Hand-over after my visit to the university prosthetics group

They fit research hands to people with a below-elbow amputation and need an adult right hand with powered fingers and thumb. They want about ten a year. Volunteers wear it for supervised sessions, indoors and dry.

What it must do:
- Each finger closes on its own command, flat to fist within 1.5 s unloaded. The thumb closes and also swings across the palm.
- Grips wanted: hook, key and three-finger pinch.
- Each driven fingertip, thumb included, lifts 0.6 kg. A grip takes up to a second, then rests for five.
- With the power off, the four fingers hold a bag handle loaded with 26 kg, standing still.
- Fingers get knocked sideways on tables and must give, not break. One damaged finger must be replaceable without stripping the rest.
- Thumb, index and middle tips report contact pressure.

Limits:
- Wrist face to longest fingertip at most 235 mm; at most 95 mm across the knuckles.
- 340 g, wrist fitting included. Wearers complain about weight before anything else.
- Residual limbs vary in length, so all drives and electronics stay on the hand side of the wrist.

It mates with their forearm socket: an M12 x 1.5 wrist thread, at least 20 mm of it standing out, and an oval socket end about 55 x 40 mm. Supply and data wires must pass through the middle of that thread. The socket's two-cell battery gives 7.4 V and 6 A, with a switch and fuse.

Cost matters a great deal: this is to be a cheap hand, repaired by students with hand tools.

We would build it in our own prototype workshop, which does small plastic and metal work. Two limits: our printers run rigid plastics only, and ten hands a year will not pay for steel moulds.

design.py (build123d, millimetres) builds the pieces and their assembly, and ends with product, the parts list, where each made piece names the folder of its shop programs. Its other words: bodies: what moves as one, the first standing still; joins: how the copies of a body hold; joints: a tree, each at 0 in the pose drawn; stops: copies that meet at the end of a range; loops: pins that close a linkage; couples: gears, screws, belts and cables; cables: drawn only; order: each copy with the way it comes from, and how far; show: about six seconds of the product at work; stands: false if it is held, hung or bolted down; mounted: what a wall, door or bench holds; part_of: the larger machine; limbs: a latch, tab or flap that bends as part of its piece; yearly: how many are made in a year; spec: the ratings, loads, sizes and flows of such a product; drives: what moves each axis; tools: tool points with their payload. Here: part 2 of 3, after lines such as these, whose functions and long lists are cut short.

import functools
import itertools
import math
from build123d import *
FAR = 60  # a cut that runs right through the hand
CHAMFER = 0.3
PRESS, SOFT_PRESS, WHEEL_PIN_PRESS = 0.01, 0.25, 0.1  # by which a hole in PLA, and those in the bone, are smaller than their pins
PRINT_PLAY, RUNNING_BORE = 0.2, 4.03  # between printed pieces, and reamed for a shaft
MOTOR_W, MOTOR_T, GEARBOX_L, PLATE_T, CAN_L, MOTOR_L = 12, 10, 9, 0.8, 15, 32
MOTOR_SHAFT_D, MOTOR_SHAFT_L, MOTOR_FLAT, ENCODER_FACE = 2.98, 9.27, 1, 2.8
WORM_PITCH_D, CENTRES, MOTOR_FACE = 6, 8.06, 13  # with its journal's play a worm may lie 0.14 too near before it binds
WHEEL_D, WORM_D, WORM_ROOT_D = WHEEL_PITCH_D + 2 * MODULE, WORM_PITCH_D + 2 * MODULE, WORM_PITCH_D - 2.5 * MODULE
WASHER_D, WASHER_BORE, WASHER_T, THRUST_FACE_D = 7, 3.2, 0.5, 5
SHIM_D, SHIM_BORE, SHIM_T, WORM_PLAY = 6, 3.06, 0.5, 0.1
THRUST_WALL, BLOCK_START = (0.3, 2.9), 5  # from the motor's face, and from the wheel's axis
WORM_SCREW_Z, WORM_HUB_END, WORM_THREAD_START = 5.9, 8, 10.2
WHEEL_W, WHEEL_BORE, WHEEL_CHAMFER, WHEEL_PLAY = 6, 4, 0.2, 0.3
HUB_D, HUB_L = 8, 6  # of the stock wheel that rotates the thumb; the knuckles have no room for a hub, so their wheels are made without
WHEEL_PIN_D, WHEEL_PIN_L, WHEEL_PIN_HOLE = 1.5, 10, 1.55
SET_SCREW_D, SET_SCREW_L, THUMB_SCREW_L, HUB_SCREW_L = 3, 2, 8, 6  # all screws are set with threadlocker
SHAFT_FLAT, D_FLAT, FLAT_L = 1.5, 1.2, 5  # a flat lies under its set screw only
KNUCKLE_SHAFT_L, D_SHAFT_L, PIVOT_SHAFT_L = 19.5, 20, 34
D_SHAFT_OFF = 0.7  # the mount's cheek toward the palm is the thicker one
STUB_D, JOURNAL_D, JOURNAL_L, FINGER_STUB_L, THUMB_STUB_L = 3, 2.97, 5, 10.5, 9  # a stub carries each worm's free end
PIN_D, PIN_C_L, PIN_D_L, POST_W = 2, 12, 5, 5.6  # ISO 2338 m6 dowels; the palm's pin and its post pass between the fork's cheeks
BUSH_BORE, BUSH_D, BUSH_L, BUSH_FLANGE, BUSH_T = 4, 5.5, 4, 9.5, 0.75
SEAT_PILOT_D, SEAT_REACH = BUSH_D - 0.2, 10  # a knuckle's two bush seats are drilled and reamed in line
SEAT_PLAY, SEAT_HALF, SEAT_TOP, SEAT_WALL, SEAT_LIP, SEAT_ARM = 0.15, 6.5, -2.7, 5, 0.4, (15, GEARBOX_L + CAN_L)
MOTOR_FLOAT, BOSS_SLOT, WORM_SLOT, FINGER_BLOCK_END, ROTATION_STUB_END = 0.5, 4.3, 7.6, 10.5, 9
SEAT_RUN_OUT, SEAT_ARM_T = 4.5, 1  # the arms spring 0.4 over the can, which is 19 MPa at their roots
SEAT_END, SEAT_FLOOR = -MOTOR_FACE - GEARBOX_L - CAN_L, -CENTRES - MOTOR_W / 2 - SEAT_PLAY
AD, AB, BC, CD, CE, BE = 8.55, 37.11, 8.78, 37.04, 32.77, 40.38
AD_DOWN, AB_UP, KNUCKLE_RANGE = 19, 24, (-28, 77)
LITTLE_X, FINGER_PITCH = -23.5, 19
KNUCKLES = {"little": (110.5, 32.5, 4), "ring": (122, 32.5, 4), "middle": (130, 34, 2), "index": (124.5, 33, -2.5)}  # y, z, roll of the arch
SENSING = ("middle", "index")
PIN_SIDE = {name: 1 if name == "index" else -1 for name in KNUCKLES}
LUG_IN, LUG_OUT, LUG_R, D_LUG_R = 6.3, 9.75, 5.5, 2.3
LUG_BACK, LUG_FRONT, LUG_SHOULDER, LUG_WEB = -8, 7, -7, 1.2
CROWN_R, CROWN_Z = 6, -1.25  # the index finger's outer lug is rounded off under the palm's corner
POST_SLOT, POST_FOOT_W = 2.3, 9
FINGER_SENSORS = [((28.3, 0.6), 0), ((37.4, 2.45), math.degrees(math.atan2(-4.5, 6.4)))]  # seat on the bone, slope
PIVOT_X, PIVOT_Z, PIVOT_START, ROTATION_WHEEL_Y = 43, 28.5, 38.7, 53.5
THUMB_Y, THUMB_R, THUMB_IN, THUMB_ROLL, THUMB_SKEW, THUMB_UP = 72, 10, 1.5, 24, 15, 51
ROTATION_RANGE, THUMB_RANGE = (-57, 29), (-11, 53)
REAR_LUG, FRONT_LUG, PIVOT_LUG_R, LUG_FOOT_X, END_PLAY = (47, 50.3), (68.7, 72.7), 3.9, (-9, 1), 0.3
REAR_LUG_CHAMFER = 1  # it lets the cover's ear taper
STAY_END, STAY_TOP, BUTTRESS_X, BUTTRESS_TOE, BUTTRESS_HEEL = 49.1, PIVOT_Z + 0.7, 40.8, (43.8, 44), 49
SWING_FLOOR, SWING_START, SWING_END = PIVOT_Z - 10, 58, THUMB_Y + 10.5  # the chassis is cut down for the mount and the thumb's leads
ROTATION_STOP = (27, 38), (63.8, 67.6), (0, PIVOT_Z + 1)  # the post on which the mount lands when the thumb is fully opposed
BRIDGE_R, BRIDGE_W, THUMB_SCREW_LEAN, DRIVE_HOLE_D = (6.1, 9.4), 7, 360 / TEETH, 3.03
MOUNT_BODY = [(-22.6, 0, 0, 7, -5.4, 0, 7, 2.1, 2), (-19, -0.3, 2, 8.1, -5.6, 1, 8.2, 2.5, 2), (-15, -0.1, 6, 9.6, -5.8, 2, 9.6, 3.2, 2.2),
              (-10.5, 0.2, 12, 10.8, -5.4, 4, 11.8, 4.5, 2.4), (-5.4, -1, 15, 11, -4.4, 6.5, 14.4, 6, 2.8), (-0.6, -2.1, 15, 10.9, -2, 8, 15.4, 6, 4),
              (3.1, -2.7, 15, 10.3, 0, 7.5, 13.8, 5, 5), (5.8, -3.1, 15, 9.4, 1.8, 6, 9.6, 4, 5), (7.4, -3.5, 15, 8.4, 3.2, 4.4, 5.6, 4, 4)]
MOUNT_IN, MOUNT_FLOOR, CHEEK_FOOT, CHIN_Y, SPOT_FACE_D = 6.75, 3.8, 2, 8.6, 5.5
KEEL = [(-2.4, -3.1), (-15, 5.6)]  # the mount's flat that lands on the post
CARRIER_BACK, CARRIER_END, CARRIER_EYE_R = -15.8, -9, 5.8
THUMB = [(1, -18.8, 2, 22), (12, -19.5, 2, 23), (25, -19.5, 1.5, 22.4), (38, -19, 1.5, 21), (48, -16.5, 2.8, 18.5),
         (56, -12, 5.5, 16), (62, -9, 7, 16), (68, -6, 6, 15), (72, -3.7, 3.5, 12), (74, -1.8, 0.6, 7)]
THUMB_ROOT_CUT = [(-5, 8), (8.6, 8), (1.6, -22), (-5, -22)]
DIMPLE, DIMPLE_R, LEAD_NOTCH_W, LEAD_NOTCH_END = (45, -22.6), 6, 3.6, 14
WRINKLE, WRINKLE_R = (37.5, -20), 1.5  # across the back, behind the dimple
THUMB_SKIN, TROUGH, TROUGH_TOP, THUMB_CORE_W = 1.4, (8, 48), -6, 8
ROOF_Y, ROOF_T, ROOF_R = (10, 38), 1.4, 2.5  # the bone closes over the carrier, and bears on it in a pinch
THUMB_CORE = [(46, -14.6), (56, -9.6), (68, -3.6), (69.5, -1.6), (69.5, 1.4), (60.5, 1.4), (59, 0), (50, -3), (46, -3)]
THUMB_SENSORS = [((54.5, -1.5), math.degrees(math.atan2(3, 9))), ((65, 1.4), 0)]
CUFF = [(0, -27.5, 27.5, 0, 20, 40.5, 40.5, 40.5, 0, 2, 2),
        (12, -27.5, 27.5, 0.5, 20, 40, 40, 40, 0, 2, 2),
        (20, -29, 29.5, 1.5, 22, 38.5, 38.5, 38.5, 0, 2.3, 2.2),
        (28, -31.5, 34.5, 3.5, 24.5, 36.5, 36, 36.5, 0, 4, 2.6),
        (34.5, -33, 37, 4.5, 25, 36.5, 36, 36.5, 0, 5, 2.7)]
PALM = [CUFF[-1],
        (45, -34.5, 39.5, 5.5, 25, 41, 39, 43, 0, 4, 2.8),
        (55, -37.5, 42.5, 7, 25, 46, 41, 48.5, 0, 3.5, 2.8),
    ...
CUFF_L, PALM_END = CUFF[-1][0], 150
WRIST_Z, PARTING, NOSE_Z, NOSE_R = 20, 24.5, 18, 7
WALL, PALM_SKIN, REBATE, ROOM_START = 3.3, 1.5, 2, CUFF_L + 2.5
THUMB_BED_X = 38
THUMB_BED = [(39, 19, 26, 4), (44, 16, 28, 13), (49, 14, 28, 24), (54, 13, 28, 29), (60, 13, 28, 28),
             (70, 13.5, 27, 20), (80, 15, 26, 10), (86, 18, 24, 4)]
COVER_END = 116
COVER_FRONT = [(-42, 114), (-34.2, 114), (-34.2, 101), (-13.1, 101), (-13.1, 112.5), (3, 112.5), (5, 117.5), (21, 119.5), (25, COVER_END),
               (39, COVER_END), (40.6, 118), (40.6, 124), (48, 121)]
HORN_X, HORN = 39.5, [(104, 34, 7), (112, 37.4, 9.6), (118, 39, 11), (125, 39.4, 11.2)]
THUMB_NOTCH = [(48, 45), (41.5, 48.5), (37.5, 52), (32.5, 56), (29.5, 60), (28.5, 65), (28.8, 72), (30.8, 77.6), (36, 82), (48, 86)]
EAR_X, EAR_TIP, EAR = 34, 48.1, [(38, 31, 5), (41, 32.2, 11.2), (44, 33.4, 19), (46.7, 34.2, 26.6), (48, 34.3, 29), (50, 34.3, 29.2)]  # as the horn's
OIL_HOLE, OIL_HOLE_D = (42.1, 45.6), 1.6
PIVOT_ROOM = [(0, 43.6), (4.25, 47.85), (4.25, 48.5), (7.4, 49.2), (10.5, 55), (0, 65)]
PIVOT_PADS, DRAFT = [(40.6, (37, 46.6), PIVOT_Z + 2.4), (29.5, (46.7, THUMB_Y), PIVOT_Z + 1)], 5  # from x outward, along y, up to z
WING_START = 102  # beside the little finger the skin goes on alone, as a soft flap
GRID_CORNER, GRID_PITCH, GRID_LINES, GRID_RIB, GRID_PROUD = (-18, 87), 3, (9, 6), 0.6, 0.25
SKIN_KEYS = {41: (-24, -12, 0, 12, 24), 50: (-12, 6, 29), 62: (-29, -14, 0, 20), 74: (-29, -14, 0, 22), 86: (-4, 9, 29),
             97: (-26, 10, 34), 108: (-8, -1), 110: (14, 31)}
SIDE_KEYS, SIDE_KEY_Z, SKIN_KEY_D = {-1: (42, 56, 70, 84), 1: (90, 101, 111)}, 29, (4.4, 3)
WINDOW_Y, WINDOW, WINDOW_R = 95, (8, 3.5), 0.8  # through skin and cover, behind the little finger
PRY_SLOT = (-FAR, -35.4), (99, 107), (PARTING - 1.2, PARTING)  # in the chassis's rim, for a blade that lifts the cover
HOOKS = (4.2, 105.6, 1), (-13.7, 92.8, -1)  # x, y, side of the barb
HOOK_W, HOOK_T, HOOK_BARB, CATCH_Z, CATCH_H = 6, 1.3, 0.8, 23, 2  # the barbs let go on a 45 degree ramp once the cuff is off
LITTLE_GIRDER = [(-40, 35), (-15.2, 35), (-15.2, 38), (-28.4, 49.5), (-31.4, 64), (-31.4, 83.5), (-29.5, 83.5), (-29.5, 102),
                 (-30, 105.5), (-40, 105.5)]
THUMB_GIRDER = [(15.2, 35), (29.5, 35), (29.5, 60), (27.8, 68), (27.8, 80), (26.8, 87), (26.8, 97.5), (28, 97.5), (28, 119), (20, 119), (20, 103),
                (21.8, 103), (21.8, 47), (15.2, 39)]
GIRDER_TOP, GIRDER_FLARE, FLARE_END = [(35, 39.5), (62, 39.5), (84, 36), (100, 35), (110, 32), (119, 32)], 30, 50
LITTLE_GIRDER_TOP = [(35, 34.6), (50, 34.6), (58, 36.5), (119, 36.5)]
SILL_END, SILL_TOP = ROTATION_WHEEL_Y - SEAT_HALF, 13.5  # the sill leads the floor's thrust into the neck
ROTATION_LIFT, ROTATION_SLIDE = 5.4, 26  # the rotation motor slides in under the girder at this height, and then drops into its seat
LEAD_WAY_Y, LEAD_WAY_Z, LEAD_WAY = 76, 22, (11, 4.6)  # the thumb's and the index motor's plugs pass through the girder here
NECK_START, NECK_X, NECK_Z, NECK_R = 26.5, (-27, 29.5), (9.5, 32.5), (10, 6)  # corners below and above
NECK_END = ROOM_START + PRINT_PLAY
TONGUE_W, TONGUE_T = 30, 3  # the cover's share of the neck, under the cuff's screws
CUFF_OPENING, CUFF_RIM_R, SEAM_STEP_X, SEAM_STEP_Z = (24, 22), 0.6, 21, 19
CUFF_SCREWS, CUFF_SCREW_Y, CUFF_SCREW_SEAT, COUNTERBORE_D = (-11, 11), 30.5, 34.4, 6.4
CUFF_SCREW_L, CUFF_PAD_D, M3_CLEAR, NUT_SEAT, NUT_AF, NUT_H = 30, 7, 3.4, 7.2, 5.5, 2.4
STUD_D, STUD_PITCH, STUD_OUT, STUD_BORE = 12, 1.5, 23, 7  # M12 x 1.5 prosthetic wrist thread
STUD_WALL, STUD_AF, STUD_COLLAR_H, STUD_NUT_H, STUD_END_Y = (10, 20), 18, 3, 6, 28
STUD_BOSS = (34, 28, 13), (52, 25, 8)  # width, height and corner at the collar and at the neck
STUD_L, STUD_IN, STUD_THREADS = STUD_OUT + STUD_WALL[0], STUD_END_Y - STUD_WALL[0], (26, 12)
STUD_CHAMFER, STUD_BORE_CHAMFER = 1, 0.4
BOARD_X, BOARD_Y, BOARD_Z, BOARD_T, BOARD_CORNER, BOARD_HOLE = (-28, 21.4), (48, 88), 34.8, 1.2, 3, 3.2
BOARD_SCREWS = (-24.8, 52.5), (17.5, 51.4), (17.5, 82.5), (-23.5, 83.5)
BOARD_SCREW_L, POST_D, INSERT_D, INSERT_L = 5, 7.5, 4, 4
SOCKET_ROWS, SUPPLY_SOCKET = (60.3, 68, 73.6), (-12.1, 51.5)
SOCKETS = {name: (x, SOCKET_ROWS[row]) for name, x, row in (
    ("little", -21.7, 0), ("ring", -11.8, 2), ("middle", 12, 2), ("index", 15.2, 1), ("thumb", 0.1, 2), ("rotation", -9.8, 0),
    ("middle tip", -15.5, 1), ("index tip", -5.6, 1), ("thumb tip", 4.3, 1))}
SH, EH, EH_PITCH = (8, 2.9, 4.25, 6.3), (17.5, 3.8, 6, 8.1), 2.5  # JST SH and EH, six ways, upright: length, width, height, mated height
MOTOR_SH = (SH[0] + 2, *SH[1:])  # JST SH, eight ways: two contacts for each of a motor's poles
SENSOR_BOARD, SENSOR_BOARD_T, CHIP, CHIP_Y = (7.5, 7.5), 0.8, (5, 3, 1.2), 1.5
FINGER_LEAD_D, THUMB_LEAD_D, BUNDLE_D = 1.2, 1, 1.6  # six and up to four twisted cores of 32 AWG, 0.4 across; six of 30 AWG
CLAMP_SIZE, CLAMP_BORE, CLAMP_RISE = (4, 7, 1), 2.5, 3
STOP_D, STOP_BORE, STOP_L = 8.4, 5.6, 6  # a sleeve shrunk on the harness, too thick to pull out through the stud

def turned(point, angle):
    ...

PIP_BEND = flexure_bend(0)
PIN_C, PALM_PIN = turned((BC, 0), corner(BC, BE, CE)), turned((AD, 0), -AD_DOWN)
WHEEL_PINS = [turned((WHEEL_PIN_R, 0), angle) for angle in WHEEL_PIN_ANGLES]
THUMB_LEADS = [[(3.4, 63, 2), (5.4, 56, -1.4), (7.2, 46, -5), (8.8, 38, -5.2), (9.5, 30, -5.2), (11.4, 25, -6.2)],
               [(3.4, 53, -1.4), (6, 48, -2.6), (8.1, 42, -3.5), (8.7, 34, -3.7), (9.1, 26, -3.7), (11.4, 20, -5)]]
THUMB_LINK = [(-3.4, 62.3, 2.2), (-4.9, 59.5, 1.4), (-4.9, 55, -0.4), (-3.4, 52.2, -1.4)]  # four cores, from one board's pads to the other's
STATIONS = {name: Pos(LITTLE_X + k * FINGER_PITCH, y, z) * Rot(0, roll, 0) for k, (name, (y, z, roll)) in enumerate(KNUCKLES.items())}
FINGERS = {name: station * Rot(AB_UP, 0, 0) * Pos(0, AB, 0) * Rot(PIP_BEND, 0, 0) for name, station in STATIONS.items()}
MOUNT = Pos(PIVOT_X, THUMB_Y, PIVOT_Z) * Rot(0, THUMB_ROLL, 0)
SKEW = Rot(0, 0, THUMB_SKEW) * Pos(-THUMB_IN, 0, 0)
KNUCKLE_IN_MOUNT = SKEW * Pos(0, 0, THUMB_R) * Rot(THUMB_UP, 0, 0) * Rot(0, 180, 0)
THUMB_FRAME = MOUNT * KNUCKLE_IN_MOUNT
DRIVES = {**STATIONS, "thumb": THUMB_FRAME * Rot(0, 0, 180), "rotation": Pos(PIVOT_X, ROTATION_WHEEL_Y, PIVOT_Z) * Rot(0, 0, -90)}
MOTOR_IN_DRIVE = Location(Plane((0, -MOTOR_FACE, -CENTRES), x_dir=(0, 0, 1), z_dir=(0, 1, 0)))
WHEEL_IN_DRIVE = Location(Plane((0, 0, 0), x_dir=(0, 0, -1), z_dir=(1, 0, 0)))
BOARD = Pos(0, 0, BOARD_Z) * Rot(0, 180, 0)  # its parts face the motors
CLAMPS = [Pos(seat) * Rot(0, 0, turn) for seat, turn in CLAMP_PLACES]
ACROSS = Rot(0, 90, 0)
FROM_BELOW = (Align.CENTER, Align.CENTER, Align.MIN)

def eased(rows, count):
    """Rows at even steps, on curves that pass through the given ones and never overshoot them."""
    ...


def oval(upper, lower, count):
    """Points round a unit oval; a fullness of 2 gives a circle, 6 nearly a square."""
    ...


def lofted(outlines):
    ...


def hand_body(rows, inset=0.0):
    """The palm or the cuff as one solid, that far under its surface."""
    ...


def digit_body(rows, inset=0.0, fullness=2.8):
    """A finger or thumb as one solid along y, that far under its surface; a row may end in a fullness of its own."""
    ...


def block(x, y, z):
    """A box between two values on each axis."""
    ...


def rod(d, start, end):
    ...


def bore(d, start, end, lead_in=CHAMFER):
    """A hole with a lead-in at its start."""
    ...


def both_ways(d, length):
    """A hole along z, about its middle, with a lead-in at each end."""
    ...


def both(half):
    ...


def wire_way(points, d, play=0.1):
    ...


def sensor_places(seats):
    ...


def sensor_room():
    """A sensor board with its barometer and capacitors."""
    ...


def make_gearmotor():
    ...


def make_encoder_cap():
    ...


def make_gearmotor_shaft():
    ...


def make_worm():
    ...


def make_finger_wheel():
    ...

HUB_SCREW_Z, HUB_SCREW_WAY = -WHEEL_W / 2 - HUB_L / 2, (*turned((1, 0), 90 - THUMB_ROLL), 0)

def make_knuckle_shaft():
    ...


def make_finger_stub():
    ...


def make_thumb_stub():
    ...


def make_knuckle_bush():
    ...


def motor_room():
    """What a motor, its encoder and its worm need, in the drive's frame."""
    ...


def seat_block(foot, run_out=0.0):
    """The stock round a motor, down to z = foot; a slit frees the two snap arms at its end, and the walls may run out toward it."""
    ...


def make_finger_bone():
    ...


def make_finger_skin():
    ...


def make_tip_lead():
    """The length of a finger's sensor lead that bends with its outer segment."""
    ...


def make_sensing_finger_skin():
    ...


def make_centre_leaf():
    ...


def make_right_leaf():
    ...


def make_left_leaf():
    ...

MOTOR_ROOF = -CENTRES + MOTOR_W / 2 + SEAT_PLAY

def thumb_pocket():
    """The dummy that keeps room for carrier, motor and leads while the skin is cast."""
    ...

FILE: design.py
@functools.cache
def make_thumb_bone():
    with BuildPart() as bone:
        add(digit_body(THUMB[:6], THUMB_SKIN))
        add(block(both(15), TROUGH, (-25, TROUGH_TOP)), mode=Mode.INTERSECT)
        with BuildSketch(Plane.XZ.offset(-ROOF_Y[0])) as roof:
            with Locations((0, MOTOR_ROOF + ROOF_T)):
                Rectangle(2 * (SEAT_HALF + ROOF_T), MOTOR_ROOF + ROOF_T - TROUGH_TOP + 1, align=(Align.CENTER, Align.MAX))
            fillet(roof.vertices().group_by(Axis.Y)[-1], ROOF_R)
        extrude(amount=ROOF_Y[0] - ROOF_Y[1])
        with BuildSketch(Plane.YZ):
            Polygon(*THUMB_CORE, align=None)
        extrude(amount=THUMB_CORE_W / 2, both=True)
        add(thumb_pocket(), mode=Mode.SUBTRACT)
    return bone.part


@functools.cache
def thumb_form():
    with BuildPart() as form:
        add(digit_body(THUMB))
        with BuildSketch(Plane.YZ):
            Polygon(*THUMB_ROOT_CUT[::-1], align=None)
        extrude(amount=15, both=True, mode=Mode.SUBTRACT)
        with Locations((0, *DIMPLE)):
            Sphere(DIMPLE_R, rotation=(0, 90, 0), mode=Mode.SUBTRACT)
        add(rod(2 * WRINKLE_R, (-15, *WRINKLE), (15, *WRINKLE)), mode=Mode.SUBTRACT)
    return form.part


def thumb_sensing():
    return [*(sensor_room().moved(place) for place in sensor_places(THUMB_SENSORS)),
            *(wire_way(lead, THUMB_LEAD_D) for lead in (*THUMB_LEADS, THUMB_LINK))]


def make_thumb_skin():
    with BuildPart() as skin:
        add(thumb_form())
        add(make_thumb_bone(), mode=Mode.SUBTRACT)
        add(thumb_pocket(), mode=Mode.SUBTRACT)
        for buried in thumb_sensing():
            add(buried, mode=Mode.SUBTRACT)
    return skin.part


BARREL_END = FRONT_LUG[0] - THUMB_Y - END_PLAY
MOUNT_WHEEL = [ROTATION_WHEEL_Y - THUMB_Y + y for y in both(WHEEL_W / 2)]
HOOD_END, KEEL_START = MOUNT_WHEEL[1] + 2 * END_PLAY, ROTATION_STOP[1][0] - THUMB_Y - END_PLAY
D_SHAFT_IN_MOUNT = KNUCKLE_IN_MOUNT * Pos(D_SHAFT_OFF, 0, 0)
SCREW_IN_MOUNT, HUB_SCREW_Y = KNUCKLE_IN_MOUNT * Rot(THUMB_SCREW_LEAN, 0, 0), MOUNT_WHEEL[1] + HUB_L / 2


def mount_body():
    outlines = []
    for y, x, skew, half, under, widest, top, upper, lower in eased(MOUNT_BODY, 2 * len(MOUNT_BODY)):
        across = turned((half, 0), skew)
        outlines.append([(x + a * across[0], y + a * across[1], widest + b * (top - widest if b > 0 else widest - under))
                         for a, b in oval(upper, lower, 24)])
    return lofted(outlines)


def beside_keel(side):
    """What lies above (1) or below (-1) the mount's flat."""
    with BuildPart() as wedge:
        with BuildSketch(Plane.XZ.offset(-KEEL_START)):
            Polygon(*[*KEEL, (KEEL[1][0], side * 8), (KEEL[0][0], side * 8)][::-side], align=None)
        extrude(amount=KEEL_START - BARREL_END)
    return wedge.part


def make_thumb_mount():
    seat, lug_end = MOUNT_WHEEL[1] + PRINT_PLAY / 2, FRONT_LUG[1] - THUMB_Y + END_PLAY
    open_thumb, flat_hand = KNUCKLE_IN_MOUNT * Rot(THUMB_RANGE[0], 0, 0), Rot(0, ROTATION_RANGE[0] - THUMB_ROLL, 0)
    with BuildPart(mode=Mode.PRIVATE) as pocket:  # for the carrier and its wheel
        add(block(both(MOUNT_IN), (CARRIER_END, FAR), both(FAR)).moved(open_thumb))
        add(block(both(FAR), both(FAR), (MOUNT_FLOOR, FAR)), mode=Mode.INTERSECT)
        with BuildPart(mode=Mode.PRIVATE) as through:
            add(block(both(MOUNT_IN), both(FAR), both(FAR)).moved(SKEW))
            add(block(both(FAR), (BARREL_END, FAR), both(FAR)), mode=Mode.INTERSECT)
        add(through.part)
    with BuildPart() as mount:
        add(mount_body())
        add(pocket.part, mode=Mode.SUBTRACT)
        add(block(both(FAR), (BARREL_END, FAR), (-FAR, CHEEK_FOOT)), mode=Mode.SUBTRACT)  # the front lug and the leads pass under the cheeks
        add(beside_keel(-1), mode=Mode.SUBTRACT)
        add(block(both(MOUNT_IN), both(BRIDGE_W / 2), BRIDGE_R).moved(SCREW_IN_MOUNT))
        add(block(both(FAR), (CHIN_Y, FAR), both(FAR)), mode=Mode.SUBTRACT)
        add(rod(2 * (PIVOT_LUG_R + END_PLAY), (0, BARREL_END, 0), (0, lug_end, 0)), mode=Mode.SUBTRACT)
        # Over the wheel it is a hood, open toward the worm; it clears the thumb's bed when the hand is flat.
        add(block(both(FAR), (-FAR, HOOD_END), (-FAR, 0)), mode=Mode.SUBTRACT)
        add(block(both(FAR), (-FAR, HOOD_END), (-FAR, PARTING + END_PLAY - PIVOT_Z)).moved(flat_hand), mode=Mode.SUBTRACT)
        add(rod(WHEEL_D + 2 * WHEEL_PLAY, (0, -FAR, 0), (0, seat, 0)), mode=Mode.SUBTRACT)
        add(bore(HUB_D + PRINT_PLAY, (0, seat, 0), (0, seat + HUB_L, 0)), mode=Mode.SUBTRACT)
        add(rod(RUNNING_BORE, (0, seat, 0), (0, BARREL_END, 0)), mode=Mode.SUBTRACT)
        add(rod(DRIVE_HOLE_D, (0, HUB_SCREW_Y, 0), (FAR, HUB_SCREW_Y, 0)), mode=Mode.SUBTRACT)  # the hub's screw drives it
        add(bore(DRIVE_HOLE_D, (0, 0, BRIDGE_R[1]), (0, 0, BRIDGE_R[0])).moved(SCREW_IN_MOUNT), mode=Mode.SUBTRACT)
        add(both_ways(WHEEL_BORE, D_SHAFT_L).moved(D_SHAFT_IN_MOUNT * ACROSS), mode=Mode.SUBTRACT)
        for side in (-1, 1):
            add(rod(SPOT_FACE_D, (side * D_SHAFT_L / 2, 0, 0), (side * FAR, 0, 0)).moved(D_SHAFT_IN_MOUNT), mode=Mode.SUBTRACT)
    return mount.part


# ---------------------------------------------------------------- palm

@functools.cache
def palm_body(inset=0.0):
    return hand_body(PALM, inset)


@functools.cache
def palm_room():
    return palm_body(WALL) & block(both(FAR), (ROOM_START, PALM_END), (0, FAR))


def neck(play=0.0, end=CUFF_L + 1):
    """The spigot on which the cuff sits."""
    with BuildPart() as spigot:
        with BuildSketch(Plane.XZ.offset(play - NECK_START)) as section:
            with Locations((sum(NECK_X) / 2, sum(NECK_Z) / 2)):
                Rectangle(NECK_X[1] - NECK_X[0] + 2 * play, NECK_Z[1] - NECK_Z[0] + 2 * play)
            for side, radius in zip((0, -1), NECK_R):
                fillet(section.vertices().group_by(Axis.Y)[side], radius + play)
        extrude(amount=NECK_START - play - end)
    return spigot.part


def wrist_oval(size, start, end, more=0.0):
    """An oval prism on the stud's axis, that much larger all round."""
    with BuildPart() as prism:
        with BuildSketch(Plane.XZ.offset(-start)):
            with Locations((0, WRIST_Z)):
                Ellipse(size[0] / 2 + more, size[1] / 2 + more)
        extrude(amount=start - end)
    return prism.part


def stud_boss(play=0.0):
    """It widens from the stud's collar to the neck's shoulders."""
    with BuildPart() as boss:
        for y, (width, height, radius) in zip((STUD_WALL[0], NECK_START), STUD_BOSS):
            with BuildSketch(Plane.XZ.offset(-y)):
                with Locations((0, WRIST_Z)):
                    RectangleRounded(width + 2 * play, height + 2 * play, radius + play)
        loft(ruled=True)
    return boss.part


@functools.cache
def wrist_holes():
    with BuildPart() as holes:
        add(bore(STUD_D + PRINT_PLAY, (0, STUD_WALL[0], WRIST_Z), (0, CUFF_L + 4, WRIST_Z)))
        for x in CUFF_SCREWS:
            add(rod(M3_CLEAR, (x, CUFF_SCREW_Y, 0), (x, CUFF_SCREW_Y, FAR)))
    return holes.part


CATCH_EDGE = HOOK_T / 2 + PRINT_PLAY
CATCH_POST = CATCH_EDGE + 1, CATCH_EDGE + 4
CATCH = [(CATCH_EDGE, 0), (3, 0), (3, CATCH_H), (CATCH_POST[0], CATCH_H), (CATCH_EDGE, 0.6)]  # across from the hook's middle, up from the catch
HOOK = [(-HOOK_T / 2, 30), (-HOOK_T / 2, -3.2), (HOOK_T / 2, -3.2), (CATCH_EDGE + HOOK_BARB, -HOOK_BARB - 0.6),
        (CATCH_EDGE + HOOK_BARB, -HOOK_BARB - 0.1), (HOOK_T / 2, PRINT_PLAY - 0.1), (HOOK_T / 2, 30)]
LANES = list(itertools.pairwise([-FAR, *(LITTLE_X + (k + 0.5) * FINGER_PITCH for k in range(3)), FAR]))


@functools.cache
def knuckle_lugs(foot, back=LUG_BACK, shoulder=LUG_SHOULDER):
    """A finger's two lugs, down to z = foot."""
    with BuildPart() as lugs:
        with BuildSketch(Plane.YZ):
            Circle(LUG_R)
            Polygon((back, foot), (LUG_FRONT, foot), (LUG_FRONT, LUG_SHOULDER),
                    turned((LUG_R, 0), 10), turned((LUG_R, 0), 160), (back, shoulder), align=None)
        extrude(amount=LUG_OUT, both=True)
        add(block(both(LUG_IN), both(MOTOR_FACE), (foot, 9)), mode=Mode.SUBTRACT)
    return lugs.part


def lug_crown(play=0.0):
    with BuildPart() as crown:
        with BuildSketch(Plane.XZ):
            with Locations((LUG_IN, CROWN_Z)):
                Circle(CROWN_R + play)
                Rectangle(2 * (CROWN_R + play), 10, align=(Align.CENTER, Align.MAX))
        extrude(amount=10, both=True)
    return crown.part


@functools.cache
def link_post():
    """It stands on the front wall and takes the worm's stub and the link's pin."""
    with BuildPart() as post:
        with BuildSketch(Plane.YZ):
            Polygon((BLOCK_START, -11), (FINGER_BLOCK_END, -11), (FINGER_BLOCK_END, PALM_PIN[1]),
                    (PALM_PIN[0] - D_LUG_R, PALM_PIN[1]), (BLOCK_START, -5), align=None)
            with Locations(PALM_PIN):
                Circle(D_LUG_R)
        extrude(amount=POST_W / 2, both=True)
        add(block(both(POST_FOOT_W / 2), (BLOCK_START, FINGER_BLOCK_END), (-11, -CENTRES)))
    return post.part


@functools.cache
def knuckle_holes():
    with BuildPart() as holes:
        with BuildSketch(Plane.YZ):
            Polygon((4, -5.1), (8.4, -5.1), (11, -6), (11, 1), (4, 1), align=None)
        extrude(amount=POST_SLOT / 2, both=True)
        for side in (-1, 1):
            add(bore(BUSH_D - PRESS, (side * LUG_IN, 0, 0), (side * SEAT_REACH, 0, 0)))
        add(both_ways(PIN_D - PRESS, POST_W).moved(Pos(0, *PALM_PIN) * ACROSS))
        add(bore(STUB_D - PRESS, (0, FINGER_BLOCK_END, -CENTRES), (0, 0, -CENTRES)))
    return holes.part


def tongue_room(play=0.0):
    """Between the neck's shoulders, where the girders begin."""
    return block(both(TONGUE_W / 2 + play), (NECK_START + PRINT_PLAY - play, NECK_END), (NECK_Z[1] - TONGUE_T, FAR))


def cover_tongue():
    return neck() & tongue_room()


def neck_way():
    """The arch in the cover's rear wall."""
    return (neck(PRINT_PLAY, NECK_END) & block(both(FAR), (NECK_START + PRINT_PLAY, FAR), (0, FAR))) - tongue_room()


@functools.cache
def girders():
    with BuildPart(mode=Mode.PRIVATE) as off_flare:  # above the parting they grow out of the neck's end
        add(block(both(FAR), (0, FLARE_END), (PARTING, FAR)))
        extrude(neck(end=NECK_END).faces().sort_by(Axis.Y)[-1], amount=FLARE_END - NECK_END, taper=-GIRDER_FLARE, mode=Mode.SUBTRACT)
    with BuildPart() as both_girders:
        with BuildSketch():
            Polygon(*LITTLE_GIRDER, align=None)
            Polygon(*THUMB_GIRDER, align=None)
        extrude(amount=FAR)
        with BuildSketch(Plane.YZ):
            Polygon((GIRDER_TOP[0][0], 0), (GIRDER_TOP[-1][0], 0), *GIRDER_TOP[::-1], align=None)
        extrude(amount=FAR, both=True, mode=Mode.INTERSECT)
        add(off_flare.part, mode=Mode.SUBTRACT)
        with BuildSketch(Plane.YZ):
            Polygon(*LITTLE_GIRDER_TOP, (LITTLE_GIRDER_TOP[-1][0], FAR), (LITTLE_GIRDER_TOP[0][0], FAR), align=None)
        extrude(amount=-FAR, mode=Mode.SUBTRACT)
        with BuildSketch(Plane.YZ):
            with Locations((LEAD_WAY_Y, LEAD_WAY_Z)):
                SlotOverall(*LEAD_WAY)
        extrude(amount=FAR, mode=Mode.SUBTRACT)
    return both_girders.part


def rotation_way():
    """Through the girder and over the thrust wall, in the drive's frame."""
    axis = ROTATION_LIFT - CENTRES
    with BuildPart() as way_in:
        add(block(both(MOTOR_T / 2 + SEAT_PLAY), (-MOTOR_FACE - GEARBOX_L, THRUST_WALL[0] - MOTOR_FACE), (0, axis + MOTOR_W / 2 + PRINT_PLAY)))
        add(rod(WORM_SLOT, (0, -MOTOR_FACE, axis), (0, SEAT_WALL - MOTOR_FACE, axis)))
    return way_in.part


def rear_lug_stays():
    """The rear lug's web and buttress. The worm's way runs out round in the lug's face."""
    outer, worm_z = PIVOT_X + PIVOT_LUG_R, PIVOT_Z - CENTRES
    with BuildPart() as stays:
        with BuildSketch(Plane.XY.offset(PARTING)):
            Polygon((BUTTRESS_X, BUTTRESS_TOE[1]), BUTTRESS_TOE, (BUTTRESS_HEEL, STAY_END), (BUTTRESS_X, STAY_END), align=None)
        with BuildSketch(Plane.XY.offset(STAY_TOP)):
            Polygon((BUTTRESS_X, REAR_LUG[0]), (outer, REAR_LUG[0]), (outer, STAY_END), (BUTTRESS_X, STAY_END), align=None)
        loft(ruled=True)
        add(block((THUMB_GIRDER[1][0], BUTTRESS_X), (REAR_LUG[0], STAY_END), (PARTING - REBATE, STAY_TOP)))
        add(block((PIVOT_X - PIVOT_LUG_R, outer), (STAY_END, REAR_LUG[1]), (PARTING, STAY_TOP)))
        with BuildSketch(Plane.YZ):
            SlotCenterPoint((ROTATION_WHEEL_Y, worm_z), (ROTATION_WHEEL_Y, worm_z + ROTATION_LIFT), WORM_SLOT)
        extrude(amount=FAR, mode=Mode.SUBTRACT)
        add(block(both(MOTOR_T / 2 + SEAT_PLAY), (-FAR, THRUST_WALL[0] - MOTOR_FACE), both(FAR)).moved(DRIVES["rotation"]), mode=Mode.SUBTRACT)
        add(rod(RUNNING_BORE + 2 * CHAMFER, (PIVOT_X, 0, PIVOT_Z), (PIVOT_X, REAR_LUG[0], PIVOT_Z)), mode=Mode.SUBTRACT)
    return stays.part

def make_chassis():
    inner, outer = LUG_FOOT_X
    ribs = [girders(), *(knuckle_lugs(-25, -MOTOR_FACE, SEAT_TOP).moved(station) for station in STATIONS.values())]  # gussets tie lugs to seats
    under_cover, below_rebate = palm_body(WALL + PRINT_PLAY), block(both(FAR), (0, PALM_END), (0, PARTING - REBATE))
    with BuildPart(mode=Mode.PRIVATE) as plan:  # the front edge follows the knuckles
        for (y, z, roll), (left, right) in zip(KNUCKLES.values(), LANES):
            with BuildSketch(Plane.YZ.offset(left)) as side:
                Polygon((0, 0), (y - 8, 0), (y + FINGER_BLOCK_END, NOSE_Z), (y + FINGER_BLOCK_END, PARTING), (0, PARTING), align=None)
                fillet(side.vertices().group_by(Axis.X)[-1].sort_by(Axis.Y)[0], NOSE_R)
            extrude(amount=right - left)
        with BuildSketch():  # the outer corners lean in to the lugs
            for side, station in ((-1, STATIONS["little"]), (1, STATIONS["index"])):
                x, y = station.position.X + side * (LUG_OUT + 1), station.position.Y
                front = y + FINGER_BLOCK_END + 1
                Polygon(*[(x - side * 5, front), (x, y + 6), (x + side * 8, y - 2), (x + side * 8, front)][::side], align=None)
        extrude(amount=PARTING, mode=Mode.SUBTRACT)
    with BuildPart(mode=Mode.PRIVATE) as room:
        add(palm_room())
        for (y, z, roll), lane in zip(KNUCKLES.values(), LANES):
            add(block((lane[0] - 2, lane[1] + 2), (y + BLOCK_START, PALM_END), (0, FAR)), mode=Mode.SUBTRACT)
    with BuildPart(mode=Mode.PRIVATE) as feet:  # what stands on the floor
        for station in STATIONS.values():
            add(knuckle_lugs(-25).moved(station))
        middle, index = STATIONS["middle"].position, STATIONS["index"].position  # their lugs lean together; a web fills the slit
        add(block([LANES[-1][0] + x for x in both(LUG_WEB / 2)], (middle.Y - MOTOR_FACE, index.Y + LUG_FRONT), (0, middle.Z + LUG_SHOULDER)))
        for name in (*STATIONS, "rotation"):
            add(seat_block(-28, SEAT_RUN_OUT).moved(DRIVES[name]))
        for name, side in (("little", -1), ("index", 1)):  # the outer seats' floors run on into the walls
            add(block((0, side * LUG_OUT), (SEAT_END, -MOTOR_FACE), (-25, SEAT_FLOOR)).moved(STATIONS[name]))
        for x, y, side in HOOKS:
            add(block((x + side * CATCH_POST[0], x + side * CATCH_POST[1]), (y - HOOK_W / 2, y + HOOK_W / 2), (0, CATCH_Z + CATCH_H)))
        with Locations(*CLAMPS):
            Box(CLAMP_SIZE[0] + 1, CLAMP_SIZE[1] + 1, PARTING, align=(Align.CENTER, Align.CENTER, Align.MAX))
        for lug in (REAR_LUG, FRONT_LUG):
            add(block([PIVOT_X + x for x in LUG_FOOT_X], lug, (0, SWING_FLOOR)))
        add(block(*ROTATION_STOP))
        add(block((ROTATION_STOP[0][0], PIVOT_X), (SILL_END, FRONT_LUG[0]), (0, SWING_FLOOR)))  # a flat floor under the thumb's pivot
        with BuildSketch(Plane.YZ):
            Polygon((CUFF_L + 1, 0), (SILL_END + SILL_TOP, 0), (SILL_END, SILL_TOP), (CUFF_L + 1, SILL_TOP), align=None)
        extrude(amount=FAR, both=True)
        add([rib & below_rebate for rib in ribs])
        add(beside_keel(1).moved(MOUNT * Rot(0, -ROTATION_RANGE[1], 0)), mode=Mode.SUBTRACT)
        add(palm_body(1), mode=Mode.INTERSECT)
    with BuildPart() as chassis:
        add(palm_body())
        add(digit_body(THUMB_BED).moved(Pos(THUMB_BED_X, 0, 0)))
        add(neck())
        add(plan.part, mode=Mode.INTERSECT)
        add(stud_boss())
        add(room.part, mode=Mode.SUBTRACT)
        add(cover_seat(), mode=Mode.SUBTRACT)
        add(block(*PRY_SLOT), mode=Mode.SUBTRACT)
        add(block((PIVOT_X - 10.5, FAR), (ROTATION_WHEEL_Y + 3.2, SWING_END), (SWING_FLOOR, FAR)), mode=Mode.SUBTRACT)  # the mount swings here
        add(block((PIVOT_X + outer, FAR), (SWING_START, THUMB_Y + 7), (0, FAR)), mode=Mode.SUBTRACT)
        add(feet.part)
        add(block((PIVOT_X - 10, PIVOT_X), (ROTATION_WHEEL_Y, ROTATION_WHEEL_Y + SEAT_HALF), (PARTING - 2, FAR)), mode=Mode.SUBTRACT)  # and here
        add([rib & under_cover for rib in ribs])
        add(block((0, FAR), both(MOTOR_FACE), (SEAT_TOP + 1, FAR)).moved(STATIONS["index"]), mode=Mode.SUBTRACT)  # its outer gusset ends in a flat
        add(neck(end=NECK_END))
        add(tongue_room(PRINT_PLAY), mode=Mode.SUBTRACT)
        with BuildSketch(Plane.XY.offset(NECK_Z[1] - TONGUE_T)):  # the tongue's room runs out over the boss without a corner
            with Locations((0, NECK_START)):
                Trapezoid(TONGUE_W + 2 * PRINT_PLAY, NECK_START - STUD_WALL[1], 50, align=(Align.CENTER, Align.MIN), rotation=180)
        extrude(amount=2 * TONGUE_T, mode=Mode.SUBTRACT)
        arm = MOTOR_T / 2 + SEAT_PLAY + SEAT_ARM_T  # a slot frees the index motor's outer arm from the wall
        add(block((arm, arm + 1), (SEAT_END - 1, -MOTOR_FACE - SEAT_ARM[0]), (SEAT_FLOOR + 1, 0)).moved(STATIONS["index"]), mode=Mode.SUBTRACT)
        add(rotation_way().moved(DRIVES["rotation"]), mode=Mode.SUBTRACT)
        for station in STATIONS.values():
            add(knuckle_lugs(-8).moved(station))
            add(link_post().moved(station))
        add((block((LUG_IN, FAR), both(LUG_R), (0, FAR)) - lug_crown()).moved(STATIONS["index"]), mode=Mode.SUBTRACT)
        for x, y, side in HOOKS:
            with BuildSketch(Plane.XZ.offset(-y)):
                Polygon(*[(x + side * a, CATCH_Z + z) for a, z in CATCH], align=None)
            extrude(amount=HOOK_W / 2, both=True)
        for start, end in (REAR_LUG, FRONT_LUG):
            with BuildSketch(Plane.XZ.offset(-start)):
                with Locations((PIVOT_X, PIVOT_Z)):
                    Circle(PIVOT_LUG_R)
                    Polygon(turned((PIVOT_LUG_R, 0), 150), (inner, -7), (inner, -12), (outer, -12), (outer, -3), align=None)
            extrude(amount=start - end)
        add(block((PIVOT_X, PIVOT_X + PIVOT_LUG_R - 0.5), REAR_LUG, (PARTING - 1, PIVOT_Z)))  # the rear lug stands on the thumb's bed
        with BuildSketch(Plane.XY.offset(PIVOT_Z)):
            with Locations((PIVOT_X, REAR_LUG[0])):
                Polygon((PIVOT_LUG_R - REAR_LUG_CHAMFER, 0), (PIVOT_LUG_R + 1, 0), (PIVOT_LUG_R + 1, REAR_LUG_CHAMFER + 1), align=None)
        revolve(axis=Axis((PIVOT_X, 0, PIVOT_Z), (0, -1, 0)), revolution_arc=180, mode=Mode.SUBTRACT)
        for name in (*STATIONS, "rotation"):
            add(motor_room().moved(DRIVES[name]), mode=Mode.SUBTRACT)
        add(rear_lug_stays())
        for name, station in STATIONS.items():
            add(knuckle_holes().moved(station), mode=Mode.SUBTRACT)
            far = -PIN_SIDE[name]  # the reamer's pilot drill leaves its point in the next finger's lug
            point = Plane((far * SEAT_REACH, 0, 0), z_dir=(far, 0, 0))
            add(Solid.make_cone(SEAT_PILOT_D / 2, 0, 0.3 * SEAT_PILOT_D, point).moved(station), mode=Mode.SUBTRACT)
        for name, front in (("ring", 1), ("index", 0)):  # no thin roof stands over the points in the middle finger's gussets
            across = [-PIN_SIDE[name] * x for x in (LUG_OUT, SEAT_REACH + 1)]
            add(block(across, (LUG_BACK, front), (0, LUG_R)).moved(STATIONS[name]), mode=Mode.SUBTRACT)
        add(block([LANES[-1][0] + x for x in both(LUG_WEB / 2)], (index.Y, middle.Y), [index.Z + z for z in both(BUSH_BORE / 2)]),
            mode=Mode.SUBTRACT)  # the ends of these two fingers' bush seats run into each other
        add(rod(WHEEL_D + 1, (PIVOT_X, REAR_LUG[1], PIVOT_Z), (PIVOT_X, ROTATION_WHEEL_Y + 5, PIVOT_Z)), mode=Mode.SUBTRACT)
        add(bore(RUNNING_BORE, (PIVOT_X, REAR_LUG[0], PIVOT_Z), (PIVOT_X, FRONT_LUG[1], PIVOT_Z)), mode=Mode.SUBTRACT)
        add(bore(STUB_D - PRESS, (0, ROTATION_STUB_END + 0.8, -CENTRES), (0, 0, -CENTRES)).moved(DRIVES["rotation"]), mode=Mode.SUBTRACT)
        add(wrist_holes(), mode=Mode.SUBTRACT)
        with BuildSketch(Plane.XZ.offset(-STUD_WALL[1])):  # the stud's nut drops in from above
            with Locations((0, WRIST_Z)):
                RegularPolygon(STUD_AF / 2 + PRINT_PLAY, 6, major_radius=False, rotation=90)
                Rectangle(STUD_AF + 2 * PRINT_PLAY, FAR, align=(Align.CENTER, Align.MIN))
        extrude(amount=STUD_WALL[1] - NECK_START, mode=Mode.SUBTRACT)
        add(block(both((STUD_D + PRINT_PLAY) / 2), (NECK_START, CUFF_L + 4), (WRIST_Z, FAR)), mode=Mode.SUBTRACT)  # for the harness
    return chassis.part


@functools.cache
def cover_outline():
    """The cover's outline, seen from above."""
    with BuildPart() as plan:
        with BuildSketch() as outline:
            with BuildLine():
                Polyline(THUMB_NOTCH[0], (THUMB_NOTCH[0][0], 0), (COVER_FRONT[0][0], 0), *COVER_FRONT, THUMB_NOTCH[-1])
                Spline(*THUMB_NOTCH)
            make_face()
            fillet([v for v in outline.vertices() if v.Y == COVER_FRONT[2][1]], 4)
            fillet([v for v in outline.vertices() if (v.X, v.Y) in COVER_FRONT[5:11]], 2)
        extrude(amount=FAR, dir=(0, 0, 1))
    return plan.part


@functools.cache
def pivot_room():
    with BuildPart() as room:
        with BuildSketch(Plane.XY.offset(PIVOT_Z)):
            with Locations((PIVOT_X, 0)):
                Polygon(*PIVOT_ROOM, align=None)
        revolve(axis=Axis((PIVOT_X, 0, PIVOT_Z), (0, 1, 0)))
        for x, (start, end), top in PIVOT_PADS:
            with BuildSketch(Plane.XY.offset(top)):
                with Locations((x, start)):
                    Rectangle(FAR - 5 - x, end - start, align=(Align.MIN, Align.MIN))
            extrude(amount=PARTING - REBATE - 1 - top, taper=-DRAFT)
    return room.part


def lug_room():
    """Under the horn, for the index finger's outer lug."""
    reach, foot = LUG_R + PRINT_PLAY, -10
    with BuildPart() as room:
        with BuildSketch(Plane.YZ):
            Circle(reach)
            Polygon((LUG_BACK - PRINT_PLAY, foot), (LUG_FRONT, foot), turned((reach, 0), 10), turned((reach, 0), 160),
                    (LUG_BACK - PRINT_PLAY, LUG_SHOULDER), align=None)
        extrude(amount=LUG_OUT + PRINT_PLAY)
        add(lug_crown(PRINT_PLAY), mode=Mode.INTERSECT)
    return room.part.moved(STATIONS["index"])


def swelling(x, rows):
    """It stands on the parting, and runs along y."""
    return digit_body([(y, 2 * PARTING - top, top, width) for y, top, width in rows], fullness=4.5).moved(Pos(x, 0, 0))


def wing(start):
    return block((-FAR, COVER_FRONT[1][0] + 2), (start, PALM_END), (0, FAR))


@functools.cache
def cover_body():
    """The palm under its skin."""
    return palm_body(PALM_SKIN) - wing(WING_START) - block((HORN_X - 1, FAR), (COVER_END, PALM_END), (0, FAR))


def cover_seat():
    """The rebate in the chassis's rim."""
    rim = block(both(FAR), (ROOM_START, COVER_END + PRINT_PLAY), (PARTING - REBATE, FAR)) - wing(WING_START + 2 * PRINT_PLAY)
    return palm_body(PALM_SKIN - PRINT_PLAY) & rim


@functools.cache
def cover_ear():
    """The heel's ear, which reaches over the thumb's pivot shaft."""
    return swelling(EAR_X, EAR) & block((EAR_X, EAR_TIP), (0, FAR), (PARTING + PRINT_PLAY, FAR))


@functools.cache
def skin_keys():
    """What the skin fills in the cover's wall; each stands a little into the palm's room and into the skin."""
    def on_wall(origin, direction):
        point, normal = max(palm_body(WALL).find_intersection_points(Axis(origin, direction)), key=lambda hit: hit[0].dot(Vector(direction)))
        return Plane(point - normal * 0.6, z_dir=normal, x_dir=normal.cross(Vector(0, 1, 0)))
    walls = [on_wall((x, y, 0), (0, 0, 1)) for y, xs in SKIN_KEYS.items() for x in xs]
    walls += [on_wall((0, y, SIDE_KEY_Z), (side, 0, 0)) for side, ys in SIDE_KEYS.items() for y in ys]
    head, stem = (d / 2 for d in SKIN_KEY_D)
    with BuildPart() as key:
        with BuildSketch(Plane.XZ):
            Polygon((0, 0), (head, 0), (head, WALL / 4), (stem, WALL / 4 + head - stem), (stem, WALL - 0.3), (0, WALL - 0.3), align=None)
        revolve(axis=Axis.Z)
    return [key.solid().moved(wall.location) for wall in walls]


def side_window():
    with BuildPart() as window:
        with BuildSketch(Plane.YZ.offset(-FAR)):
            with Locations((WINDOW_Y, SIDE_KEY_Z)):
                RectangleRounded(*WINDOW, WINDOW_R)
        extrude(amount=FAR / 2)
    return window.part


@functools.cache
def make_palm_cover():
    with BuildPart(mode=Mode.PRIVATE) as hanging:
        for x, y in BOARD_SCREWS:
            add(rod(POST_D, (x, y, BOARD_Z), (x, y, FAR)))
        for x, y, side in HOOKS:
            with BuildSketch(Plane.XZ.offset(-y)):
                Polygon(*[(x + side * a, CATCH_Z + z) for a, z in HOOK], align=None)
            extrude(amount=HOOK_W / 2, both=True)
        add(palm_body(WALL - 0.8), mode=Mode.INTERSECT)
    with BuildPart() as cover:
        add(cover_body())
        add(cover_outline(), mode=Mode.INTERSECT)
        add(cover_ear())
        add(pivot_room(), mode=Mode.SUBTRACT)
        add(block(both(FAR), (0, PALM_END), (0, PARTING - REBATE)), mode=Mode.SUBTRACT)
        add(block(both(FAR), (0, ROOM_START + PRINT_PLAY), (0, PARTING)), mode=Mode.SUBTRACT)
        add(palm_room(), mode=Mode.SUBTRACT)
        add(neck_way(), mode=Mode.SUBTRACT)
        add(cover_tongue())
        add(hanging.part)
        add(wrist_holes(), mode=Mode.SUBTRACT)
        add(skin_keys(), mode=Mode.SUBTRACT)
        add(side_window(), mode=Mode.SUBTRACT)
        with Locations((*OIL_HOLE, PIVOT_Z)):
            Cylinder(OIL_HOLE_D / 2, 10, align=FROM_BELOW, mode=Mode.SUBTRACT)
        for x, y in BOARD_SCREWS:
            add(rod(INSERT_D, (x, y, BOARD_Z), (x, y, BOARD_Z + INSERT_L + 0.6)), mode=Mode.SUBTRACT)
    return cover.part


@functools.cache
def palm_form():
    """The skinned palm's outside, with the grid in its hollow."""
    (x0, y0), (columns, lines) = GRID_CORNER, GRID_LINES
    with BuildPart(mode=Mode.PRIVATE) as grid:
        with BuildSketch(Plane.XY.offset(PARTING + 10)):
            for k in range(columns):  # the grid fades toward the heel
                with Locations((x0 + k * GRID_PITCH, y0 + GRID_RIB / 2)):
                    Rectangle(GRID_RIB, min(k + 2, lines - 0.5) * GRID_PITCH, align=(Align.CENTER, Align.MAX))
            for k in range(lines):
                with Locations((x0 + (columns - 0.5) * GRID_PITCH, y0 - k * GRID_PITCH)):
                    Rectangle((columns - max(k - 1, 0)) * GRID_PITCH, GRID_RIB, align=(Align.MAX, Align.CENTER))
        extrude(amount=20)
        add(palm_body(-GRID_PROUD), mode=Mode.INTERSECT)
    with BuildPart() as form:
        add(palm_body())
        add(swelling(HORN_X, HORN))
        add(cover_outline(), mode=Mode.INTERSECT)
        add(pivot_room(), mode=Mode.SUBTRACT)
        add(lug_room(), mode=Mode.SUBTRACT)
        add(block(both(FAR), (0, PALM_END), (0, PARTING)), mode=Mode.SUBTRACT)
        add(grid.part)
    return form.part


def make_palm_skin():
    with BuildPart() as skin:
        add(palm_form())
        add(cover_body(), mode=Mode.SUBTRACT)
        add(cover_ear(), mode=Mode.SUBTRACT)
        add(skin_keys())
        add(palm_room(), mode=Mode.SUBTRACT)
        add(side_window(), mode=Mode.SUBTRACT)
    return skin.part


@functools.cache
def cuff():
    with BuildPart(mode=Mode.PRIVATE) as room:
        add(hand_body(CUFF, WALL))
        add(block(both(FAR), (WALL, NECK_START - 2), (0, FAR)), mode=Mode.INTERSECT)
    with BuildPart() as shell:
        add(hand_body(CUFF))
        fillet(shell.faces().sort_by(Axis.Y)[0].edges(), CUFF_RIM_R)
        add(room.part, mode=Mode.SUBTRACT)
        add(wrist_oval(CUFF_OPENING, 1, STUD_WALL[0], WALL))
        add(wrist_oval(CUFF_OPENING, 0, STUD_WALL[0]), mode=Mode.SUBTRACT)
        add(stud_boss(PRINT_PLAY), mode=Mode.SUBTRACT)
        add(neck(PRINT_PLAY), mode=Mode.SUBTRACT)
        for x in CUFF_SCREWS:
            for z, out in zip(NECK_Z, both(0.5)):  # pads, through which the screws clamp the neck
                add(rod(CUFF_PAD_D, (x, CUFF_SCREW_Y, z), (x, CUFF_SCREW_Y, z + out)))
            add(rod(M3_CLEAR, (x, CUFF_SCREW_Y, 0), (x, CUFF_SCREW_Y, FAR)), mode=Mode.SUBTRACT)
    return shell.part


def above_seam(gap):
    """All that lies above the cuff's stepped seam."""
    return block(both(FAR), (-1, FAR), (PARTING + gap, FAR)).fuse(block(both(SEAM_STEP_X - gap), (-1, STUD_WALL[0] + 1), (SEAM_STEP_Z + gap, FAR)))


def make_upper_cuff():
    with BuildPart() as half:
        add(cuff())
        add(above_seam(PRINT_PLAY / 2), mode=Mode.INTERSECT)
        for x in CUFF_SCREWS:
            add(rod(COUNTERBORE_D, (x, CUFF_SCREW_Y, CUFF_SCREW_SEAT), (x, CUFF_SCREW_Y, FAR)), mode=Mode.SUBTRACT)
    return half.part


def make_lower_cuff():
    with BuildPart() as half:
        add(cuff())
        add(above_seam(-PRINT_PLAY / 2), mode=Mode.SUBTRACT)
        add(block((NECK_X[0] - PRINT_PLAY, NECK_X[1] + PRINT_PLAY), (NECK_START - PRINT_PLAY, CUFF_L), (sum(NECK_Z) / 2, PARTING)),
            mode=Mode.SUBTRACT)
        with BuildSketch():  # nut traps
            with Locations(*[(x, CUFF_SCREW_Y) for x in CUFF_SCREWS]):
                RegularPolygon((NUT_AF + PRINT_PLAY) / 2, 6, major_radius=False)
        extrude(amount=NUT_SEAT, mode=Mode.SUBTRACT)
    return half.part


def make_wrist_stud():
    with BuildPart() as stud:
        add(rod(STUD_D, (0, 0, -STUD_IN), (0, 0, STUD_L)))
        chamfer(stud.edges().filter_by(GeomType.CIRCLE), STUD_CHAMFER)
        with BuildSketch():
            RegularPolygon(STUD_AF / 2, 6, major_radius=False)
        extrude(amount=STUD_COLLAR_H)
        add(bore(STUD_BORE, (0, 0, STUD_L), (0, 0, 0), STUD_BORE_CHAMFER), mode=Mode.SUBTRACT)
        add(bore(STUD_BORE, (0, 0, -STUD_IN), (0, 0, 0), STUD_BORE_CHAMFER), mode=Mode.SUBTRACT)
    return stud.part


# ---------------------------------------------------------------- boards and standard parts

def make_hand_board():
    with BuildPart() as board:
        with BuildSketch():
            with Locations((-sum(BOARD_X) / 2, sum(BOARD_Y) / 2)):
                RectangleRounded(BOARD_X[1] - BOARD_X[0], BOARD_Y[1] - BOARD_Y[0], BOARD_CORNER)
            with Locations(*[(-x, y) for x, y in BOARD_SCREWS]):
                Circle(BOARD_HOLE / 2, mode=Mode.SUBTRACT)
        extrude(amount=BOARD_T)
    return board.part


def make_sensor_board():
    with BuildPart() as board:
        Box(*SENSOR_BOARD, SENSOR_BOARD_T, align=FROM_BELOW)
    return board.part


def make_barometer():
    with BuildPart() as chip:
        Box(*CHIP, align=FROM_BELOW)
        with Locations((-1.2, 0, CHIP[2])):
            Hole(0.5, 0.4)  # port
    return chip.part


def socket(length, width, height, mated):
    with BuildPart() as part:
        Box(length, width, height, align=FROM_BELOW)
        add(block(both(length / 2 - 0.8), both(width / 2 - 0.5), (1.2, height)), mode=Mode.SUBTRACT)
        add(block(both(1), (0, width), (2, height)), mode=Mode.SUBTRACT)  # keyway
    return part.part


def plug(length, width, height, mated):
    with BuildPart() as part:
        add(block(both(length / 2 - 0.78), both(width / 2 - 0.5), (1.2, height)))
        add(block(both(0.9), (0, width / 2), (2.2, height)))  # key
        add(block(both(length / 2 - 0.2), both(width / 2), (height, mated)))
    return part.part


def make_cable_clamp():
    with BuildPart() as clamp:
        Box(*CLAMP_SIZE, align=FROM_BELOW)
        with BuildSketch(Plane.YZ):
            with Locations((0, CLAMP_RISE)):
                Circle(CLAMP_RISE - 0.7)
                Circle(CLAMP_BORE / 2, mode=Mode.SUBTRACT)
                Rectangle(THUMB_LEAD_D - 0.2, CLAMP_RISE, align=(Align.CENTER, Align.MIN), mode=Mode.SUBTRACT)
        extrude(amount=CLAMP_SIZE[0] / 2 - 0.5, both=True)
    return clamp.part


def make_harness_stop():
    with BuildPart() as sleeve:
        Cylinder(STOP_D / 2, STOP_L, align=FROM_BELOW)
        Hole(STOP_BORE / 2)
    return sleeve.part


def make_set_screw(d, length):
    with BuildPart() as screw:
        add(rod(d, (0, 0, -length), (0, 0, 0)))
        chamfer(screw.edges().sort_by(Axis.Z)[0], 0.12 * d)
        with BuildSketch():
            RegularPolygon(d / 4, 6, major_radius=False)
        extrude(amount=-min(0.6 * length, 1.5), mode=Mode.SUBTRACT)
    return screw.part


def make_dowel(d, length):
    with BuildPart() as dowel:
        Cylinder(d / 2, length, align=FROM_BELOW)
        chamfer(dowel.edges().filter_by(GeomType.CIRCLE), d / 10)
    return dowel.part


def make_cuff_screw():
    with BuildPart() as screw:
        Cylinder(2.75, 2, align=FROM_BELOW)
        fillet(screw.edges().sort_by(Axis.Z)[-1], 0.4)
        add(block(both(3), both(0.4), (1.1, 2)), mode=Mode.SUBTRACT)
        add(rod(3, (0, 0, 0), (0, 0, -CUFF_SCREW_L)))
        chamfer(screw.edges().sort_by(Axis.Z)[0], 0.35)
    return screw.part


def make_board_screw():
    with BuildPart() as screw:
        Cylinder(2.8, 2.4, align=FROM_BELOW)
        fillet(screw.edges().sort_by(Axis.Z)[-1], 1.2)
        for half in ((1.5, 0.35), (0.35, 1.5)):
            add(block(both(half[0]), both(half[1]), (0.9, 2.4)), mode=Mode.SUBTRACT)
        add(rod(3, (0, 0, 0), (0, 0, -BOARD_SCREW_L)))
    return screw.part


def make_nut(d, across_flats, height):
    with BuildPart() as nut:
        with BuildSketch():
            RegularPolygon(across_flats / 2, 6, major_radius=False)
            Circle(d / 2, mode=Mode.SUBTRACT)
        extrude(amount=height)
    return nut.part


def make_washer(d, hole, thickness):
    with BuildPart() as washer:
        Cylinder(d / 2, thickness, align=FROM_BELOW)
        Hole(hole / 2)
    return washer.part


def make_insert():
    with BuildPart() as insert:
        add(rod(INSERT_D, (0, 0, 0), (0, 0, -INSERT_L)))
        Hole(1.5)
    return insert.part


def facing(origin, z_dir, x_dir=None):
    return Location(Plane(Vector(origin), x_dir=x_dir, z_dir=z_dir))


PIN_C_IN_STATION = turned((AB + turned(PIN_C, PIP_BEND)[0], turned(PIN_C, PIP_BEND)[1]), AB_UP)
LINK_IN_STATION = facing((0, *PALM_PIN), (1, 0, 0), (0, PIN_C_IN_STATION[0] - PALM_PIN[0], PIN_C_IN_STATION[1] - PALM_PIN[1]))
SENSORS = [FINGERS[name] * place for name in SENSING for place in sensor_places(FINGER_SENSORS)]
SENSORS += [THUMB_FRAME * place for place in sensor_places(THUMB_SENSORS)]
MOTOR_SOCKETS = [BOARD * Pos(-x, y, BOARD_T) for name, (x, y) in SOCKETS.items() if name in DRIVES]
SIGNAL_SOCKETS = [BOARD * Pos(-x, y, BOARD_T) for name, (x, y) in SOCKETS.items() if name not in DRIVES]
SUPPLY_PLACE = BOARD * Pos(-SUPPLY_SOCKET[0], SUPPLY_SOCKET[1], BOARD_T)
HARNESS_END = facing((4, -78, EH[1] / 2), (0, 1, 0), (1, 0, 0))  # the plug for the arm socket
ROTATION_WHEEL = DRIVES["rotation"] * WHEEL_IN_DRIVE
WORM_SCREW_IN_DRIVE = MOTOR_IN_DRIVE * facing((0, MOTOR_FLAT + SET_SCREW_L, WORM_SCREW_Z), (0, 1, 0))
HUB_SCREW_IN_WHEEL = facing(Vector(0, 0, HUB_SCREW_Z) + Vector(HUB_SCREW_WAY) * (SHAFT_FLAT + HUB_SCREW_L), HUB_SCREW_WAY)
CAPPED = (*FINGERS, "rotation")
STUB_IN_STATION = facing((0, FINGER_BLOCK_END - FINGER_STUB_L / 2, -CENTRES), (0, -1, 0))
THUMB_STUBS = [DRIVES[name] * facing((0, end - THUMB_STUB_L / 2, -CENTRES), (0, -1, 0))
               for name, end in (("thumb", -CARRIER_END), ("rotation", ROTATION_STUB_END))]
WHEEL_PIN_PLACES = [station * Pos(-WHEEL_PIN_L / 2, y, z) * ACROSS for station in STATIONS.values() for y, z in WHEEL_PINS]

if __name__ == "__main__":
    motor, motor_shaft, worm, finger_wheel = make_gearmotor(), make_gearmotor_shaft(), make_worm(), make_finger_wheel()
    bone, skin, sensing_skin, tip_lead = make_finger_bone(), make_finger_skin(), make_sensing_finger_skin(), make_tip_lead()
    centre_leaf, left_leaf, right_leaf = make_centre_leaf(), make_left_leaf(), make_right_leaf()
    knuckle_shaft, bush, bone_pin, palm_pin = make_knuckle_shaft(), make_knuckle_bush(), make_dowel(PIN_D, PIN_C_L), make_dowel(PIN_D, PIN_D_L)
    finger_stub, thumb_stub, encoder_cap = make_finger_stub(), make_thumb_stub(), make_encoder_cap()
    washer, shim = make_washer(WASHER_D, WASHER_BORE, WASHER_T), make_washer(SHIM_D, SHIM_BORE, SHIM_T)
    set_screw, hub_screw = make_set_screw(SET_SCREW_D, SET_SCREW_L), make_set_screw(SET_SCREW_D, HUB_SCREW_L)
    wheel_pin, cuff_screw, board_screw = make_dowel(WHEEL_PIN_D, WHEEL_PIN_L), make_cuff_screw(), make_board_screw()
    nut, insert, sensor_board, barometer = make_nut(3, NUT_AF, NUT_H), make_insert(), make_sensor_board(), make_barometer()
    signal_socket, signal_plug, supply_plug, clamp = socket(*SH), plug(*SH), plug(*EH), make_cable_clamp()
    motor_socket, motor_plug = socket(*MOTOR_SH), plug(*MOTOR_SH)
    assembly = Compound(children=[
        make_chassis(),  # Chassis-1
        make_palm_cover(),  # Palm cover-1
        make_palm_skin(),  # Palm skin-1
        make_upper_cuff(),  # Upper cuff-1
        make_lower_cuff(),  # Lower cuff-1
        facing((0, STUD_WALL[0], WRIST_Z), (0, -1, 0), (1, 0, 0)) * make_wrist_stud(),  # Wrist stud-1
        facing((0, STUD_WALL[1], WRIST_Z), (0, 1, 0), (0, 0, 1)) * make_nut(STUD_D, STUD_AF, STUD_NUT_H),  # Stud nut-1
        *[Pos(x, CUFF_SCREW_Y, CUFF_SCREW_SEAT) * Rot(0, 0, slot) * cuff_screw for x, slot in zip(CUFF_SCREWS, (100, 40))],  # Cuff screw
        *[Pos(x, CUFF_SCREW_Y, NUT_SEAT - NUT_H) * nut for x in CUFF_SCREWS],  # Cuff nut
        *[drive * MOTOR_IN_DRIVE * motor for drive in DRIVES.values()],  # Gearmotor with encoder
